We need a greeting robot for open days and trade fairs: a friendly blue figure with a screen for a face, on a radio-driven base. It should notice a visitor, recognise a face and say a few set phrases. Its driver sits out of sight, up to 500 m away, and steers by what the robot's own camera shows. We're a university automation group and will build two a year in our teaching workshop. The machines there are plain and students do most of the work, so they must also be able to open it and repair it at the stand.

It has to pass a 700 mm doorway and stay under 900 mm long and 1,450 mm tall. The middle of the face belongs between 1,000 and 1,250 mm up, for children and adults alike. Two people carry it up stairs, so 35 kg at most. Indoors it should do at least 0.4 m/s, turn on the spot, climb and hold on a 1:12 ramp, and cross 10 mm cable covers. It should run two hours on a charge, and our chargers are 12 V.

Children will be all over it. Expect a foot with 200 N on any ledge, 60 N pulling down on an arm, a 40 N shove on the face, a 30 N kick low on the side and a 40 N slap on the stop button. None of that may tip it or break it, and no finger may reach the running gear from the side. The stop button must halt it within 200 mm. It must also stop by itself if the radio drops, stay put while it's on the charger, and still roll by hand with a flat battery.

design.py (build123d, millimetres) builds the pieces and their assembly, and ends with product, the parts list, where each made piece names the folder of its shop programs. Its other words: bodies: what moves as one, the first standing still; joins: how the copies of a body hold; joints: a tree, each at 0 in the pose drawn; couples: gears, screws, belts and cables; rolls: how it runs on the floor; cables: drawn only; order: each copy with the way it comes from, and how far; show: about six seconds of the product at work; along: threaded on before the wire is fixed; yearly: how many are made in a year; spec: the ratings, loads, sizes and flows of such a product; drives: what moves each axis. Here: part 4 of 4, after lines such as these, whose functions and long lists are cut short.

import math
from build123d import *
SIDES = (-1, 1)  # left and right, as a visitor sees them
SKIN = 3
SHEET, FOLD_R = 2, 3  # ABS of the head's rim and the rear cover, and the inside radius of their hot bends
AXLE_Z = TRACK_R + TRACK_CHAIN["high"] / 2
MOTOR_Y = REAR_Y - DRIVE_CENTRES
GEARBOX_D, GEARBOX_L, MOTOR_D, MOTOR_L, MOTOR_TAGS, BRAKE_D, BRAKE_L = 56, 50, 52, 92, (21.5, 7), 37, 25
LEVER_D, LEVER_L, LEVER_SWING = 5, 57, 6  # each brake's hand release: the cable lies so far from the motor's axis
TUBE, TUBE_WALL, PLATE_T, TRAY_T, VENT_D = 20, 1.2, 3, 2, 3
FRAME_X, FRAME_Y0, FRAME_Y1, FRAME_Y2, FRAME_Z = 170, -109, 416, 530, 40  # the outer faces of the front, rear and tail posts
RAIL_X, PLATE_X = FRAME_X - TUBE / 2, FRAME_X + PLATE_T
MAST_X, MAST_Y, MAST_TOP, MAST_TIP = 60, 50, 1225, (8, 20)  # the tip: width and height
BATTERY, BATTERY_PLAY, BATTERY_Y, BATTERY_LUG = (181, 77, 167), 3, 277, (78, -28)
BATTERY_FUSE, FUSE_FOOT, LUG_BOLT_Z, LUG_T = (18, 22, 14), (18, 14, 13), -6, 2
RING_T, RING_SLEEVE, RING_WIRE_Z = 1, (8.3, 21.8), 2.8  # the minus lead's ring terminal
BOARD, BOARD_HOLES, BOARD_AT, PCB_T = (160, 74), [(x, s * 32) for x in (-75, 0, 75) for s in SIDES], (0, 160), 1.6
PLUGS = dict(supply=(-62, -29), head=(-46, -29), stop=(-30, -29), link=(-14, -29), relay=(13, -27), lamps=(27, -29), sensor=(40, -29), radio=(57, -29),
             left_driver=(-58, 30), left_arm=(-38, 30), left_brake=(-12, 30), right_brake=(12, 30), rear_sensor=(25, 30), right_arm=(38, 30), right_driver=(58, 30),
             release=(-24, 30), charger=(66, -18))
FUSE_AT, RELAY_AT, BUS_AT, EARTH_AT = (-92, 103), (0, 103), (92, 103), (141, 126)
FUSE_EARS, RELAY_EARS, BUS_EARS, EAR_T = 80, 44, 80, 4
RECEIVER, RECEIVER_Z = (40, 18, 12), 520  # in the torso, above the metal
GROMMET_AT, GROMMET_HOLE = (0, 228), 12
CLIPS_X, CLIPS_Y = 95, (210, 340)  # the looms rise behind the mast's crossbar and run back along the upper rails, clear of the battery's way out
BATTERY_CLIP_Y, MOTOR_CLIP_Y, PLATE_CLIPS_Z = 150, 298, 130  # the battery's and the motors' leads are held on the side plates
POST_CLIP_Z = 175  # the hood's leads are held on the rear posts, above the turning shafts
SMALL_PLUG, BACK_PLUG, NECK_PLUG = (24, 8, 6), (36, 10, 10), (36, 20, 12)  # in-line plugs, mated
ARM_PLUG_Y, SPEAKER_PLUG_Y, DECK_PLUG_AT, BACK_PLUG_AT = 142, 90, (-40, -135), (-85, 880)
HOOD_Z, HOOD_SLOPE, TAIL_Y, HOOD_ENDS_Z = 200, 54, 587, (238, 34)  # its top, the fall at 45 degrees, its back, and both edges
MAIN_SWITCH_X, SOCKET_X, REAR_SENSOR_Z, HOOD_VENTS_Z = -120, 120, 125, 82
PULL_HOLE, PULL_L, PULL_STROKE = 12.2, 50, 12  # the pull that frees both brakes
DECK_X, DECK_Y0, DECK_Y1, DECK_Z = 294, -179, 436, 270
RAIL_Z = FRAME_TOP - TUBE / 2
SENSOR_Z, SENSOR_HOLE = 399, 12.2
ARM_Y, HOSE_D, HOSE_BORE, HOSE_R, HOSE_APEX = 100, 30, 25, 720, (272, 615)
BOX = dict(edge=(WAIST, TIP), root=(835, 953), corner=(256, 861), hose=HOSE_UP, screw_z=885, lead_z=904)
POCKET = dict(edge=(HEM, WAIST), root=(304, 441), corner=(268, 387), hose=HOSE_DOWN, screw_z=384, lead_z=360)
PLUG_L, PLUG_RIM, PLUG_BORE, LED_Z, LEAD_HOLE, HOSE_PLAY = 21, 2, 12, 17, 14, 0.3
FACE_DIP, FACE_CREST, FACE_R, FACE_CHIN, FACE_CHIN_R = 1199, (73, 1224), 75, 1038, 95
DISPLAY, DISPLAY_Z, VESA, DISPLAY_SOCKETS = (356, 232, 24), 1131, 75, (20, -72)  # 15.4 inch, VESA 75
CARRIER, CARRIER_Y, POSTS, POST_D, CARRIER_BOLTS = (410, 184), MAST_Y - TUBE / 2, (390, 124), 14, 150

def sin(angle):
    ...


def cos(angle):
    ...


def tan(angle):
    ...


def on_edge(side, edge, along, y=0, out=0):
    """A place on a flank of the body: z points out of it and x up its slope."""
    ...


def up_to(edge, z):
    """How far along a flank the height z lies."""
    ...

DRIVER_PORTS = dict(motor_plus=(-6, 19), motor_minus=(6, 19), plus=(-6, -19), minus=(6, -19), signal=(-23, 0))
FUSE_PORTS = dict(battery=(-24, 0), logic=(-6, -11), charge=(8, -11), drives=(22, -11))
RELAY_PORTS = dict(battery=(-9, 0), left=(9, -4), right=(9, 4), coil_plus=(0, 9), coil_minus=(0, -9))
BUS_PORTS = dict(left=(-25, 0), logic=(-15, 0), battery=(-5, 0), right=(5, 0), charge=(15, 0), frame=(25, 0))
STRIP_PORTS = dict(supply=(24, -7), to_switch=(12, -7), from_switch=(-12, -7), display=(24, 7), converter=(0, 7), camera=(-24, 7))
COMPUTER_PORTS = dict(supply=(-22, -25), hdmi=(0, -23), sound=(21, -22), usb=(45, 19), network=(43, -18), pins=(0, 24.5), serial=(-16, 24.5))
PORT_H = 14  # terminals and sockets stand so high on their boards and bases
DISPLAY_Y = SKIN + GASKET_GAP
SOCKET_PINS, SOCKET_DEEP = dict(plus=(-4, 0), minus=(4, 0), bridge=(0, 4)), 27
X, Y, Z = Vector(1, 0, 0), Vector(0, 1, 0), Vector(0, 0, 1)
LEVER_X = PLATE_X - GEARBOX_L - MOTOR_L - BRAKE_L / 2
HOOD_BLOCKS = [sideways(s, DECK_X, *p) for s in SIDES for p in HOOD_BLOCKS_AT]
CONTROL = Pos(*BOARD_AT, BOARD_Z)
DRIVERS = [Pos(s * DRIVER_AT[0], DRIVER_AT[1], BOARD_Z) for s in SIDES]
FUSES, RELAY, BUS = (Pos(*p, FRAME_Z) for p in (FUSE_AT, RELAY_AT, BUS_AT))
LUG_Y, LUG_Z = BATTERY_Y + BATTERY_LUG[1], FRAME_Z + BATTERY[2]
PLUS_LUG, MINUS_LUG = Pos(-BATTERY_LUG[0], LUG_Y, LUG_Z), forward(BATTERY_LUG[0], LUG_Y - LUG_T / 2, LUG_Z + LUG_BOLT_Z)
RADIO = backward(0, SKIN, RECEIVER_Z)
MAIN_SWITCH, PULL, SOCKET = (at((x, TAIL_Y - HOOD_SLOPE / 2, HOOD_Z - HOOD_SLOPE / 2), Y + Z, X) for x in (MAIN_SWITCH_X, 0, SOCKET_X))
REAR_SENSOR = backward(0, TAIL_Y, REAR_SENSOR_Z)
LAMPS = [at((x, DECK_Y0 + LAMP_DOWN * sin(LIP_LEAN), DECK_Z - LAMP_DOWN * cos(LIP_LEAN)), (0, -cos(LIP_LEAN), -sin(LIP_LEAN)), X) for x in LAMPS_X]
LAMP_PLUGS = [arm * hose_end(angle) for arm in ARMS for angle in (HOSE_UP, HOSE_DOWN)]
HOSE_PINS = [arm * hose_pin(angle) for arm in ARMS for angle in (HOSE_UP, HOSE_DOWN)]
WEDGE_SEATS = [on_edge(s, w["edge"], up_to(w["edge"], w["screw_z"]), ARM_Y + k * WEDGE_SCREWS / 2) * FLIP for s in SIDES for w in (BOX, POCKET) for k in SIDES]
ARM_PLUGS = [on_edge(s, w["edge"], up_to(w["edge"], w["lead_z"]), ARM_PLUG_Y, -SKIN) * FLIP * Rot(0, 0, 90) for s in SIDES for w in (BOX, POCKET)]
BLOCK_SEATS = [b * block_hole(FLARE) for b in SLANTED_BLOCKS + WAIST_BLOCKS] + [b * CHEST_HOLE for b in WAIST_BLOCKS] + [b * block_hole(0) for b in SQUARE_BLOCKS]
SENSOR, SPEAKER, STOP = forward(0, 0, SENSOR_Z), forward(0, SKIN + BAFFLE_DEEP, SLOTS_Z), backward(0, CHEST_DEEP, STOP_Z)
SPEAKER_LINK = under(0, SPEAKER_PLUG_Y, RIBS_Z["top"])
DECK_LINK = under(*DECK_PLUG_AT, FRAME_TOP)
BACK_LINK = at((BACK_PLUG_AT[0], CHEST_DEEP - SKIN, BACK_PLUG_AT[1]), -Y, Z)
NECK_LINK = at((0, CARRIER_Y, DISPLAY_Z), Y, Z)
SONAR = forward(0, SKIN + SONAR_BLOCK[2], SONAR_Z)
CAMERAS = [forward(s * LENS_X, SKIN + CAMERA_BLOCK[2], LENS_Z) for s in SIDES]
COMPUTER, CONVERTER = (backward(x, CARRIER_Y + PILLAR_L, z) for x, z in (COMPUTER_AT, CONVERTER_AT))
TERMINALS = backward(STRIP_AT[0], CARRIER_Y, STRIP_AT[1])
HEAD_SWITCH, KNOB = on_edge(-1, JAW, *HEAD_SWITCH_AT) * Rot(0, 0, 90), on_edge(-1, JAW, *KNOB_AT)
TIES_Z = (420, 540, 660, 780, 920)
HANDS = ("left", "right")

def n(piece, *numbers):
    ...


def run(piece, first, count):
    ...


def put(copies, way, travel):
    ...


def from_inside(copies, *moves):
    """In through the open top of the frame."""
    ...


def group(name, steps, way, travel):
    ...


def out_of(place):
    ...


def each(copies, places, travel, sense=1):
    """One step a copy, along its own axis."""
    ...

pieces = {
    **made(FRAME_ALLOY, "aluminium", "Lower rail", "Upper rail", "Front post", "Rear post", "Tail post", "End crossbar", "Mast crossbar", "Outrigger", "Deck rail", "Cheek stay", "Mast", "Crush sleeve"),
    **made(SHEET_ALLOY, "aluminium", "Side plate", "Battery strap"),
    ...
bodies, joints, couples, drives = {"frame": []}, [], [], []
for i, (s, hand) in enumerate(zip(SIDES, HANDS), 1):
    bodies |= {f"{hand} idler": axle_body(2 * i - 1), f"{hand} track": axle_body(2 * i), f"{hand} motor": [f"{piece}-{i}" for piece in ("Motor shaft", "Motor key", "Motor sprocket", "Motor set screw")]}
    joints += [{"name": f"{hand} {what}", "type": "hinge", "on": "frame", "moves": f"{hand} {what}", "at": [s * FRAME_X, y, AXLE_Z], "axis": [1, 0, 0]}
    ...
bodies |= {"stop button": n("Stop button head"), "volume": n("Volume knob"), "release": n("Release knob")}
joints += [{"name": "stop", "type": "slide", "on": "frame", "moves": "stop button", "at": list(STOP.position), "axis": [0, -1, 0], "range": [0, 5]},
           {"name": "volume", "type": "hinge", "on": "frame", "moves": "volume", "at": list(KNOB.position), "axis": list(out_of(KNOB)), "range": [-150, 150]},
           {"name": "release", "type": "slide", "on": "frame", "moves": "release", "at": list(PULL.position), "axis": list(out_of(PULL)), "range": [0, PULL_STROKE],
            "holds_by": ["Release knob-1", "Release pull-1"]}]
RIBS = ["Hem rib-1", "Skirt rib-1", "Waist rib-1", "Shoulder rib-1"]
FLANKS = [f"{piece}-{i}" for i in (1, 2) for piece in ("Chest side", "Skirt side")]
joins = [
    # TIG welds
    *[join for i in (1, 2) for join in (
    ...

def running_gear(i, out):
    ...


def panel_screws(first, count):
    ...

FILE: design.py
def arm(i, s):
    steps = [{"put": n("Arm hose", i)}]
    for k, wedge in zip((2 * i - 1, 2 * i), ("Shoulder box", "Hand pocket")):
        way = -out_of(LAMP_PLUGS[k - 1])
        steps += group(f"lamp {k}", [{"put": n("Lamp plug", k)}, put(n("Arm lamp", k), way, 25)], way, 30)
        steps += group(f"{wedge.lower()} {i}", [{"put": n(wedge, i)}, put(run("Insert", 9 + 2 * k, 2), out_of(WEDGE_SEATS[2 * k - 1]), 12)], way, 45)
        steps += [put(n("Hose screw", k), out_of(HOSE_PINS[k - 1]), 50)]
    return [*group(f"arm {i}", steps, X * s, 80), *panel_screws(7 + 4 * i, 4)]


def cheek_steps(i, out):
    """It goes in low and is raised, so that its cups rise behind the deck rail."""
    steps = [{"put": n("Cheek", i)}, put(run("Grip cup", 2 * i - 1, 2), -out, 10)]
    return [{"group": f"cheek {i}", "steps": steps}, {"put": [f"@cheek {i}"], "path": [list(Z * -TUBE), list(out * 60)]},
            put([*run("Cover washer", 14 + 3 * i, 3), f"Stay washer-{i}"], out, 5), put([*run("Cheek screw", 3 * i - 2, 3), f"Stay screw-{i}"], out, 25), *panel_screws(17 + 2 * i, 2)]


def post_steps(k):
    return group(f"post {k}", [{"put": n("Head post", k)}, put(n("Insert", 21 + 2 * k), -Y, 12), put(n("Insert", 22 + 2 * k), Y, 12)], Y, 20)


frame_steps = [
    {"put": n("Lower rail", 1, 2)}, put(n("End crossbar", 1, 2) + n("Mast crossbar", 1), Z, 30), put(n("Front post", 1, 2) + n("Rear post", 1, 2) + n("Tail post", 1, 2), Z, 30),
    put(n("Outrigger", 1, 2), Z, 30), put(n("Upper rail", 1, 2), Z, 30), put(n("Mast crossbar", 2), Z, 30),
    *[step for i, s in enumerate(SIDES, 1) for step in (
        *group(f"side plate {i}", [{"put": n("Side plate", i)}, put(run("Clinch nut", 2 * i - 1, 2) + run("Plate nut", 7 * i - 6, 7), X * -s, 10)], X * s, 30),
        put([f"Cheek stay-{i}", f"Deck rail-{i}"], X * s, 20), put([f"Tube insert-{i}", *run("Rivet nut", 18 + 3 * i, 3)], X * s, 25))],
    put(run("Rivet nut", 1, 6), -Z, 15), put(run("Rivet nut", 7, 4), -Y, 15), put(n("Rivet nut", 11, 12) + n("Tube insert", 3, 4), Y, 25), put(run("Rivet nut", 13, 8), Z, 15)]
tray_steps = [
    {"put": n("Tray")}, put(run("Clinch nut", 5, 9) + run("Standoff", 1, 14), -Z, 12), put(["Control board-1", *n("Motor driver", 1, 2)], Z, 20), put(run("Board screw", 1, 14), Z, 10),
    put(["Fuse block-1", "Drive relay-1", "Minus bar-1", "Battery cradle-1"], Z, 20), put(run("Ear screw", 1, 6) + n("Earth screw"), Z, 15)]
hood_steps = [
    {"put": n("Rear cover")}, put(run("Hood rib", 1, 5), -Z, 10), put(n("Hood block", 1, 2), -X, 25), put(n("Hood block", 3, 4), X, 25), *each(run("Insert", 19, 4), HOOD_BLOCKS, 12),
    put(["Main switch-1", "Charging socket-1"], out_of(PULL), 35), put(["Release pull-1", "Release knob-1"], out_of(PULL), 60), put(n("Release nut"), -out_of(PULL), 55),
    put(n("Socket nut"), -out_of(SOCKET), 30), put(n("Socket screw", 1, 2), out_of(SOCKET), 12), put(n("Obstacle sensor", 2), Y, 40), put(n("Sensor nut", 2), -Y, 36)]
battery_steps = [
    {"put": n("Battery")}, put(["Battery fuse-1", "Lug nut-1"], Z, 20), put(n("Ring terminal"), -Y, 15), put(n("Lug washer"), -Y, 10), put(n("Lug screw", 1, 2), -Y, 20)]
deck_steps = [
    {"put": n("Deck")}, put(n("Deck plug"), -Z, 20),
    *[put([f"Deck lamp-{k}", f"Deck lamp lens-{k}"], out_of(LAMPS[0]), 35) for k in range(1, 5)], put(run("Deck lamp nut", 1, 4), -out_of(LAMPS[0]), 28)]
torso_steps = [
    {"put": n("Torso front")}, put(["Heart frame-1", "Speaker baffle-1", "Radio receiver-1", *n("Corner strip", 1, 2)], Y, 20), put(n("Heart"), Y, 20), put(n("Obstacle sensor"), -Y, 40), put(n("Sensor nut"), Y, 40),
    put(n("Speaker"), Y, 20), put(run("Speaker screw", 1, 4), Y, 15),
    put(RIBS, Y, 30), put(n("Speaker plug"), -Z, 15), *[put([flank], X * s, 30) for flank, s in zip(FLANKS, (-1, -1, 1, 1))], put(n("Shoulder top"), Z, 20),
    *[put([*run("Skirt cleat", 3 * i - 2, 3), f"Waist cleat-{i}", f"Chest cleat-{i}"], X * -s, 15) for i, s in enumerate(SIDES, 1)], *each(run("Arm plug", 1, 4), ARM_PLUGS, 15),
    put(run("Slanted block", 1, 4) + n("Waist block", 1, 2), Z, 10), put(n("Square block", 1, 2), -Z, 10), *each(run("Insert", 1, 10), BLOCK_SEATS, 12), *arm(1, -1), *arm(2, 1)]
head_steps = [
    {"put": n("Face panel")}, put(["Sonar mount-1", *n("Camera mount", 1, 2), "Display gasket-1"], Y, 20),
    *group("face frame", [{"put": n("Face frame")}, *[step for k in range(1, 5) for step in post_steps(k)], put(run("Post screw", 1, 4), -Y, 15)], Y, 30),
    put(["Ultrasonic sensor-1", "Network camera-1", "Face camera-1"], Y, 25), put(run("Module screw", 1, 6), Y, 10),
    put(n("Head rim"), Y, 50), *group("back frame", [{"put": n("Back frame")}, put(run("Tee nut", 5, 6), -Y, 10)], Y, 20),
    *group("carrier", [
        {"put": n("Display carrier")}, put(run("Tee nut", 1, 4), -Y, 10), put([*run("Pillar", 1, 6), "Head terminals-1", "Neck plug-1"], Y, 15),
        put(run("Pillar screw", 1, 6) + n("Terminal screw", 1, 2), -Y, 20), put(n("Terminal nut", 1, 2), Y, 10), put(["Computer-1", "Converter-1"], Y, 15),
        put(run("Computer screw", 1, 6), Y, 10), put(n("Display"), -Y, 20), put(run("Carrier washer", 1, 4), Y, 5), put(run("Carrier screw", 1, 4), Y, 15)], Y, 150),
    put(run("Carrier washer", 5, 4), Y, 5), put(run("Carrier screw", 5, 4), Y, 15),
    put(n("Head switch"), out_of(KNOB), 25), {"put": n("Amplifier"), "path": [list(out_of(KNOB) * -18), [0, 70, 0]]},
    put(n("Amplifier nut"), out_of(KNOB), 8), put(n("Volume knob"), out_of(KNOB), 12)]
back_steps = [
    {"put": n("Chest back")}, put(["Back doubler-1", "Back plug-1"], -Y, 10),
    put(["Stop button body-1", "Stop button head-1"], Y, 20), put(n("Stop button nut"), -Y, 15), put(n("Stop button contacts"), -Y, 15)]
order = [
    *frame_steps, *running_gear(1, -X), *running_gear(2, X),
    put(n("Mast", 1, 2), -Y, 30), put(n("Mast cap", 1, 2), Z, 20), put(run("Crush sleeve", 1, 4), Y, 20), put(run("Crush sleeve", 5, 4), -Y, 20),
    put(run("Mast washer", 1, 4), Y, 5), put(run("Mast bolt", 1, 4), Y, 55), put(run("Mast washer", 5, 4), -Y, 12), put(run("Mast nut", 1, 4), -Y, 12),
    *group("tray", tray_steps, -Z, 60), put(run("Cover washer", 1, 6), -Z, 5), put(run("Cover screw", 1, 6), -Z, 20),
    put(n("Cable clip", 1, 2), Y, 15), from_inside(run("Cable clip", 3, 5), X * 35, Y * -35), from_inside(run("Cable clip", 8, 5), X * -35, Y * -35),
    put(n("Front cover"), -Y, 20), put(n("Grommet"), -Y, 10), put(run("Cover washer", 7, 4), -Y, 5), put(run("Cover screw", 7, 4), -Y, 20),
    *group("rear cover", hood_steps, Y, 180), put(n("Cover washer", 11, 12) + n("Tail washer", 1, 2), Y, 5), put(n("Cover screw", 11, 12) + n("Tail screw", 1, 2), Y, 20),
    *group("battery", battery_steps, Z, 240),
    *group("strap", [{"put": n("Battery strap")}, put(n("Battery pad"), -Z, 10)], Z, 240),
    put(n("Strap washer", 1, 2), Z, 5), put(n("Strap screw", 1, 2), Z, 20),
    *group("deck", deck_steps, Z, 1070), put(run("Deck screw", 1, 4), Z, 20), *group("torso", torso_steps, Z, 990), put(run("Cover washer", 13, 4), Z, 5), put(run("Hem screw", 1, 4), Z, 30),
    *group("head", head_steps, Z, 290), put(run("Crush sleeve", 9, 4), Y, 20), put(run("Head washer", 1, 4), Y, 5), put(run("Head bolt", 1, 4), Y, 35),
    {"put": run("Cable tie", 1, len(TIES_Z)), "in_place": "tied"},
    put(n("Head back"), Y, 20), put(run("Cover washer", 23, 6), Y, 5), put(run("Back screw", 1, 6), Y, 15),
    *group("chest back", back_steps, Y, 70), *panel_screws(7, 4), put(n("Skirt back"), Y, 40), *panel_screws(1, 6),
    *cheek_steps(1, -X), *cheek_steps(2, X)]


def mark(body, point, way):
    return [body, [round(v, 1) for v in point], [round(v, 3) for v in way]]


def cable(d, colour, *corners, radius=None):
    """Straight runs between the corners, joined by bends of that radius, or of four diameters."""
    corners = [Vector(c) for c in corners]
    ways = [(b - a).normalized() for a, b in zip(corners, corners[1:])]
    marks = [(corners[0], ways[0])]
    for corner, before, after in zip(corners[1:], ways, ways[1:]):
        cut = (radius or 4 * d) * tan(before.get_angle(after) / 2)
        marks += [(corner - before * cut, before), (corner + after * cut, after)]
    marks.append((corners[-1], ways[-1]))
    return {"d": d, "finish": f"{colour} rubber", "through": [mark("frame", point, way) for point, way in marks]}


def port(place, spot, high):
    return (place * Pos(*spot, high)).position


def over(d, colour, a, b, z):
    """From one terminal on the tray up to the height z, across, and down to another."""
    return cable(d, colour, a, (a.X, a.Y, z), (b.X, b.Y, z), b)


def behind(d, colour, a, b, y):
    """The same in the head, behind the carrier."""
    return cable(d, colour, a, (a.X, y, a.Z), (b.X, y, b.Z), b)


def rising(d, colour, a, z, *corners):
    return cable(d, colour, a, (a.X, a.Y, z), *corners)


plug = {name: port(CONTROL, spot, PCB_T) for name, spot in PLUGS.items()}
drive = [{name: port(place, spot, PCB_T + PORT_H) for name, spot in DRIVER_PORTS.items()} for place in DRIVERS]
fuse = {name: port(FUSES, spot, EAR_T + PORT_H) for name, spot in FUSE_PORTS.items()}
relay = {name: port(RELAY, spot, EAR_T + 2 * PORT_H + 6) for name, spot in RELAY_PORTS.items()}
minus = {name: port(BUS, spot, EAR_T + PORT_H) for name, spot in BUS_PORTS.items()}
strip = {name: port(TERMINALS, spot, EAR_T + PORT_H) for name, spot in STRIP_PORTS.items()}
computer = {name: port(COMPUTER, spot, PCB_T + (PORT_H if name in ("usb", "network") else 8)) for name, spot in COMPUTER_PORTS.items()}
screen = [Vector(s * DISPLAY_SOCKETS[0], DISPLAY_Y + DISPLAY[2] + 4, DISPLAY_Z + DISPLAY_SOCKETS[1]) for s in SIDES]
lenses = [port(place, (0, 0), -PCB_T - 6) for place in CAMERAS]
five_volts = port(CONVERTER, (20, 3), PCB_T + PORT_H)
lamp_tails = [port(place, (0, 0), -26) for place in LAMPS]
LOOM_Y, TAG_X, LEVER_Z = MAST_Y + TUBE / 2 + 3, PLATE_X - GEARBOX_L - MOTOR_L - 4, AXLE_Z + LEVER_L
charger = {name: plug["charger"] + X * 3.96 * (pin - 2.5) for name, pin in (("bridge", 1), ("battery", 2), ("plus", 4))}
ring_end = port(MINUS_LUG, (RING_SLEEVE[1], 0), RING_WIRE_Z)
LANES = dict(head=-MAST_X - 5.4, link=-MAST_X - 1.2, speaker=-MAST_X + 2.2, stop=-MAST_X + 5.6)  # side by side in the mast's ties


def twin(d, apart, *corners):
    """A red and a black core side by side."""
    return [cable(d, colour, *[Vector(corner) + apart * s * 0.6 * d for corner in corners]) for s, colour in zip(SIDES, ("red", "black"))]


def ends(place, size, way, across=0, out=20):
    """Out of one end of an in-line plug."""
    return [port(place, (way * (size[0] / 2 + k), across), size[2] / 2) for k in (0, out)]


def to_torso(terminal, side, lane, leave):
    """From the control board, which it leaves at that height, up through a clip on the mast's crossbar; the lane is the place in the clip."""
    x, y = side * CLIPS_X + lane[0], MAST_Y + 2 * TUBE + lane[1]
    return terminal, (terminal.X, terminal.Y, leave), (x, y, 232), (x, y, 290)


def to_hood(terminal, side, lane, leave):
    """From the tray up to the clips on an upper rail, back through them, and down to the clip on the rear post."""
    x, high, low = side * (FRAME_X - 1.5 * TUBE + lane[0]), RAIL_Z + lane[1], POST_CLIP_Z + lane[1]
    down = CLIPS_Y[1] + 30 + 1.5 * lane[1]
    return terminal, (terminal.X, terminal.Y, leave), (x, CLIPS_Y[0] - 30, high), (x, down, high), (x, down, low), (x, FRAME_Y1 + 15, low)


def into_cover(place, spot, deep):
    return port(place, spot, -deep - 25), port(place, spot, -deep)


def on_plate(side, y, lane=(0, 0)):
    """Back through the clip at that place on a side plate."""
    return [(side * (FRAME_X - TUBE / 2 + lane[0]), y + k * 22, PLATE_CLIPS_Z + lane[1]) for k in SIDES]


def release_cable():
    """The sheath ends on the right brake's lever, and its last bend swings with it; the wire runs from the knob through that lever's eye to a nipple on the left one."""
    sheath = cable(5, "black", *[port(PULL, (0, 0), -PULL_L - k) for k in (0, 48)], (110, 450, LEVER_Z - 20), (110, MOTOR_Y, LEVER_Z), (LEVER_X + LEVER_D / 2, MOTOR_Y, LEVER_Z), radius=50)
    way = sheath["through"][:-4] + [["right brake", *spot[1:]] for spot in sheath["through"][-4:]]
    knob, nipple = mark("release", port(PULL, (0, 0), -PULL_STROKE - 8), -out_of(PULL)), mark("left brake", (-LEVER_X - LEVER_D / 2, MOTOR_Y, LEVER_Z), -X)
    return [sheath | {"through": way}, {"d": 1.5, "finish": "steel", "through": [knob, *way, nipple]}]


def arm_leads(s, hand, k):
    """Each lamp has its own two cores from the control board to an in-line plug, and its own leads from there into the hose."""
    leads = []
    for j, wedge in enumerate((BOX, POCKET)):
        def spot(y, out, up=0):
            return on_edge(s, wedge["edge"], up_to(wedge["edge"], wedge["lead_z"]) + up, y, out).position

        lamp, level, half = LAMP_PLUGS[2 * k + j], -SKIN - SMALL_PLUG[2] / 2, SMALL_PLUG[0] / 2
        waist = [(s * 72, 130, z) for z in (660, 735)] if wedge is BOX else []
        leads += [cable(2.4, "grey", *to_torso(plug[f"{hand}_arm"] + X * s * (4 * j - 2), s, (s * (2.5 + 3 * j), 5), 165 - 10 * j), *waist,
                        spot(ARM_PLUG_Y + half + 22, level - 25), spot(ARM_PLUG_Y + half + 22, level), spot(ARM_PLUG_Y + half, level))]
        leads += [cable(1.6, colour, spot(ARM_PLUG_Y - half, level, 1.5 * i), spot(ARM_Y + 3.5 * i, level, 1.5 * i), spot(ARM_Y + 3.5 * i, 5, 1.5 * i),
                        *[port(lamp, (0, 0), z) + Y * i * y for z, y in ((-9, 3.5), (LED_Z - 5, 3.5), (LED_Z - 2, 1.5))]) for i, colour in zip(SIDES, ("red", "black"))]
    return leads


def motor_leads(s, hand, k):
    """Round the battery, through a clip on the side plate."""
    tags = [Vector(s * TAG_X, MOTOR_Y + i * s * MOTOR_TAGS[1], AXLE_Z + MOTOR_TAGS[0]) for i in SIDES]
    brake, entry = plug[f"{hand}_brake"], MOTOR_Y - BRAKE_D / 2 * cos(45)
    return [over(3.5, "red", relay[hand], drive[k]["plus"], 112), over(3.5, "black", minus[hand], drive[k]["minus"], 120),
            *[rising(3.5, colour, drive[k][pole], PLATE_CLIPS_Z + 4, *on_plate(s, MOTOR_CLIP_Y, (2.5 * i * s, 4)), (s * 100, tag.Y, 138), (tag.X, tag.Y, 138), tag)
              for i, colour, pole, tag in zip(SIDES, ("red", "black"), ("motor_plus", "motor_minus"), tags)],
            over(3, "grey", plug[f"{hand}_driver"], drive[k]["signal"], 96),
            rising(3, "grey", brake, 110, (s * 120, 210, 110), *on_plate(s, MOTOR_CLIP_Y, (-2, -4)), (s * 100, entry - 8, 130), (brake.X, entry - 8, 130), (brake.X, entry, AXLE_Z + BRAKE_D / 2 * sin(45)))]


# Rails, all from the 12 V 18 Ah battery through a 40 A fuse on its lug and the fuse block
#   Drives, 12 V 30 A: fuse, relay, two H-bridges (15 A each), motors; 4 mm2 to the relay and 2.5 mm2 beyond.
#     The relay's coil and the two brakes (0.4 A each) are fed through the stop button, and each has a transistor on the control board: the button,
#     the main switch or a lost radio signal cuts the drives and lets the brakes close, and the robot stops within 110. The button also takes the
#     H-bridges' enable away, and the board reads the relay's output, so that it finds a welded contact. There are no encoders and no fans.
#     The release pull frees both brakes without any current, so that the robot is pushed; its switch lies in series with the stop button.
#   Logic, 12 V 7.5 A: fuse, main switch, control board; 1.5 mm2. It feeds the deck lamps, the four arm lamps (16 mA each) and 5 V 0.1 A for its
#     controller, the H-bridges' logic, the radio receiver (4 cores) and the front and rear obstacle sensors. Each kind of lead has a plug of its own kind.
#     At 11.8 V the board's buzzer sounds, and at 11.3 V the controller switches all but itself off.
#   Head, 12 V 5 A: the board's fuse, the loom on the mast, neck plug, terminals, head switch, terminals; display, network camera and converter.
# Head, 5 V 5 A: converter; the computer, with the face camera (USB);
#     the amplifier, which drives the speaker.
#     A serial lead joins computer and control board: what the head sees slows or stops the drives, and the screen shows the charge.
#   Charge, 14.4 V 5 A: socket (16 A), a transistor on the control board, fuse (7.5 A), battery; 1.5 mm2. The socket is dead until the charger's keyed plug
#     bridges its third pin to minus. That bridge also holds relay, brakes and H-bridges off, whatever the controller asks, so the robot can't leave on its lead.
#   The tray is bonded to the minus bar with 4 mm2, which blows any of the fuses.
# Cables of 3 mm and more in the head, and the grey ones, hold several cores; the leads' ferrules and the plugs on the boards are left out
cables = [
    cable(4.5, "red", *[(-BATTERY_LUG[0], LUG_Y - BATTERY_FUSE[1] / 2 - k, LUG_Z + 7) for k in (0, 22)], *on_plate(-1, BATTERY_CLIP_Y)[::-1], (fuse["battery"].X, fuse["battery"].Y, 115), fuse["battery"]),
    cable(4.5, "black", ring_end, ring_end + X * 35, *on_plate(1, BATTERY_CLIP_Y)[::-1], (minus["battery"].X, minus["battery"].Y, 140), minus["battery"]),
    over(4.5, "red", fuse["drives"], relay["battery"], 104),
    over(4.5, "green", minus["frame"], Vector(EARTH_AT[0] + 2, EARTH_AT[1] + 2, FRAME_Z + 2), 78),
    *[lead for k, (s, hand) in enumerate(zip(SIDES, HANDS)) for lead in motor_leads(s, hand, k) + arm_leads(s, hand, k)],
    cable(2.6, "red", *to_hood(fuse["logic"], -1, (4, 4), 175), *into_cover(MAIN_SWITCH, (-3.5, 0), 17)),
    cable(2.6, "red", *to_hood(plug["supply"] - X * 2, -1, (0, 0), 175), *into_cover(MAIN_SWITCH, (3.5, 0), 17)),
    over(2.6, "black", minus["logic"], plug["supply"] + X * 2, 128),
    cable(3, "grey", *to_hood(plug["release"], -1, (-4, -4), 150), *into_cover(PULL, (-4.2, 0), PULL_L)),
    over(2.6, "red", fuse["charge"], charger["battery"], 146),

    cable(2.6, "red", *to_hood(charger["plus"], 1, (-4, 4), 205), *into_cover(SOCKET, SOCKET_PINS["plus"], SOCKET_DEEP)),
    cable(2.6, "black", *to_hood(minus["charge"], 1, (4, 4), 175), *into_cover(SOCKET, SOCKET_PINS["minus"], SOCKET_DEEP)),
    cable(1.6, "blue", *to_hood(charger["bridge"], 1, (1, -3), 175), *into_cover(SOCKET, SOCKET_PINS["bridge"], SOCKET_DEEP)),
    cable(3, "grey", *to_hood(plug["rear_sensor"], 1, (-4, -4), 150), (60, 500, REAR_SENSOR_Z - 15), *into_cover(REAR_SENSOR, (0, 0), 35)),
    *release_cable(),
    over(1.6, "red", plug["relay"] + (-2.1, -2.1), relay["coil_plus"], 90),
    over(1.6, "black", plug["relay"] + (2.1, -2.1), relay["coil_minus"], 96),
    over(1.6, "blue", plug["relay"] + (2.1, 2.1), relay["right"] + X * 2.5, 102),
    cable(3, "grey", *to_torso(plug["radio"], 1, (-5, -4), 170), (13, 80, 450), (13, 70, RECEIVER_Z), port(RADIO, (13, 0), RECEIVER[2])),
    cable(3, "grey", *to_torso(plug["sensor"], 1, (-5, 2), 178), (0, 85, SENSOR_Z), port(SENSOR, (0, 0), -35)),
    rising(3, "grey", plug["lamps"], GROMMET_AT[1], (0, -70, GROMMET_AT[1]), (0, DECK_PLUG_AT[1], GROMMET_AT[1]), *ends(DECK_LINK, SMALL_PLUG, 1, 0, 28)[::-1]),
    *twin(2, Z, *ends(DECK_LINK, SMALL_PLUG, -1), lamp_tails[1] + (0, 16, 3), lamp_tails[1]),
    *[core for a, b in zip(lamp_tails, lamp_tails[1:]) for core in twin(2, Z, a, a + (0, 16, 3), b + (0, 16, 3), b)],
    # up the mast; the lead to the chest's back hangs in a loop, so that it can be lifted off and unplugged
    cable(3, "grey", *to_torso(plug["stop"], -1, (5, 4), 176), (LANES["stop"], LOOM_Y, 380), (LANES["stop"], LOOM_Y, 850), (-45, 100, 850), (-50, 150, 755), *ends(BACK_LINK, BACK_PLUG, -1, 0, 110)[::-1]),
    cable(3, "grey", *ends(NECK_LINK, NECK_PLUG, -1, 6)[:1], (6, CARRIER_Y + 6, 1085), (6, 66, 1025), (LANES["speaker"], LOOM_Y, 982), (LANES["speaker"], LOOM_Y, 890),
          (LANES["speaker"], SPEAKER_PLUG_Y, 890), *ends(SPEAKER_LINK, SMALL_PLUG, -1, 0, -LANES["speaker"] - SMALL_PLUG[0] / 2)[::-1]),
    cable(3, "grey", *to_torso(plug["link"], -1, (5, -3), 184), (LANES["link"], LOOM_Y, 380), (LANES["link"], LOOM_Y, 988), (0, 66, 1030), (0, CARRIER_Y + 6, 1088), ends(NECK_LINK, NECK_PLUG, -1)[0]),
    cable(4.5, "black", *to_torso(plug["head"], -1, (-1, -3), 168), (LANES["head"], LOOM_Y, 380), (LANES["head"], LOOM_Y, 996), (-6, 66, 1036), (-6, CARRIER_Y + 6, 1092), ends(NECK_LINK, NECK_PLUG, -1, -6)[0]),
    *[cable(2, "red", *ends(BACK_LINK, BACK_PLUG, 1, s * 2.1, 32 - s * 3), *[port(STOP, (0, s * 11), -z) for z in (65, 47)]) for s in SIDES],
    *twin(2, (X + Y).normalized(), *ends(SPEAKER_LINK, SMALL_PLUG, 1), *[port(SPEAKER, (0, -27), -z) for z in (55, 23)]),
    # in the head
    cable(4.5, "black", *ends(NECK_LINK, NECK_PLUG, 1, -6, 22), (-6, 108, 1171), (strip["supply"].X, 108, strip["supply"].Z), strip["supply"]),
    cable(3, "grey", *ends(NECK_LINK, NECK_PLUG, 1, 0, 36), (0, 76, 1185), (computer["serial"].X, 76, computer["serial"].Z), computer["serial"]),
    cable(3, "grey", *ends(NECK_LINK, NECK_PLUG, 1, 6, 14), (6, 118, 1163), port(KNOB, (-3, -8), -60), port(KNOB, (-3, -8), -SHEET - 25)),
    *[cable(2, "red", strip[way], strip[way] + Y * 47, port(HEAD_SWITCH, (s * 3.5, 0), -45), port(HEAD_SWITCH, (s * 3.5, 0), -17)) for s, way in zip(SIDES, ("to_switch", "from_switch"))],
    behind(3.5, "black", strip["display"], screen[0], 90),
    behind(3.5, "black", strip["converter"], port(CONVERTER, (-20, 0), PCB_T + PORT_H), 85),
    behind(3, "black", strip["camera"], lenses[0], 80),
    behind(3.5, "black", port(CONVERTER, (20, 0), PCB_T + PORT_H), computer["supply"], 98),
    behind(4.5, "black", computer["hdmi"], screen[1], 88),
    behind(3, "grey", computer["usb"], lenses[1], 88),
    behind(3, "grey", computer["network"], lenses[0] + Z * 4, 126),
    behind(3, "grey", computer["pins"], port(SONAR, (0, -7), -PCB_T - 8), 82),
    cable(3, "grey", computer["sound"], computer["sound"] + Y * 56, port(KNOB, (-3, 8), -70), port(KNOB, (-3, 8), -SHEET - 25)),
    *twin(1.6, (X - Z).normalized(), five_volts, five_volts + Y * 40, port(KNOB, (-3, 0), -60), port(KNOB, (-3, 0), -SHEET - 25)),
]

product = {
    "name": "Greeting robot with a screen face",
    "yearly": 2,
    "pieces": pieces,
    "bodies": bodies,
    "joins": joins,
    "joints": joints,
    "couples": couples,
    "drives": drives,
    "rolls": {"along": [0, -1, 0], "wheels": [["left track", "Rear track sprocket-1"], ["right track", "Rear track sprocket-2"]]},
    "cables": cables,
    "order": order,
    "show": [{"move": {"roll": 600}, "seconds": 2}, {"light": True, "seconds": 1.5}, {"move": {"roll": 0}, "seconds": 2}, {"move": {"stop": 5}, "seconds": 0.5}],
    "spec": {"size": [604, 772, 1298], "grams": 25000, "volts": 12, "watts": 50, "run_hours": 2,
             # A child steps on the hood, leans on the deck's nose, wing or middle, pulls at an arm, pushes the head or knocks a cheek; a hand slaps the stop button.
             "loads": [{"on": "Rear cover-1", "newtons": 200, "way": [0, 0, -1], "at": [0, 490, HOOD_Z]},
                       *[{"on": "Deck-1", "newtons": 200, "way": [0, 0, -1], "at": [*spot, DECK_Z]} for spot in ((0, -172), (260, 130), (0, -45))],
                       {"on": "Arm hose-2", "newtons": 60, "way": [0, 0, -1], "at": [HOSE_APEX[0], ARM_Y, HOSE_APEX[1]]},
                       {"on": "Face panel-1", "newtons": 40, "way": [0, 1, 0], "at": [0, 0, FACE_CREST[1] + 15]},
                       {"on": "Cheek-2", "newtons": 30, "way": [-1, 0, 0], "at": [DECK_X + SKIN, 310, 90]},
                       {"on": "Stop button body-1", "newtons": 40, "way": [0, -1, 0], "at": list(STOP.position)},
                       *[{"joint": axis["joint"], "newton_metres": axis["peak"]} for axis in drives]]},
}
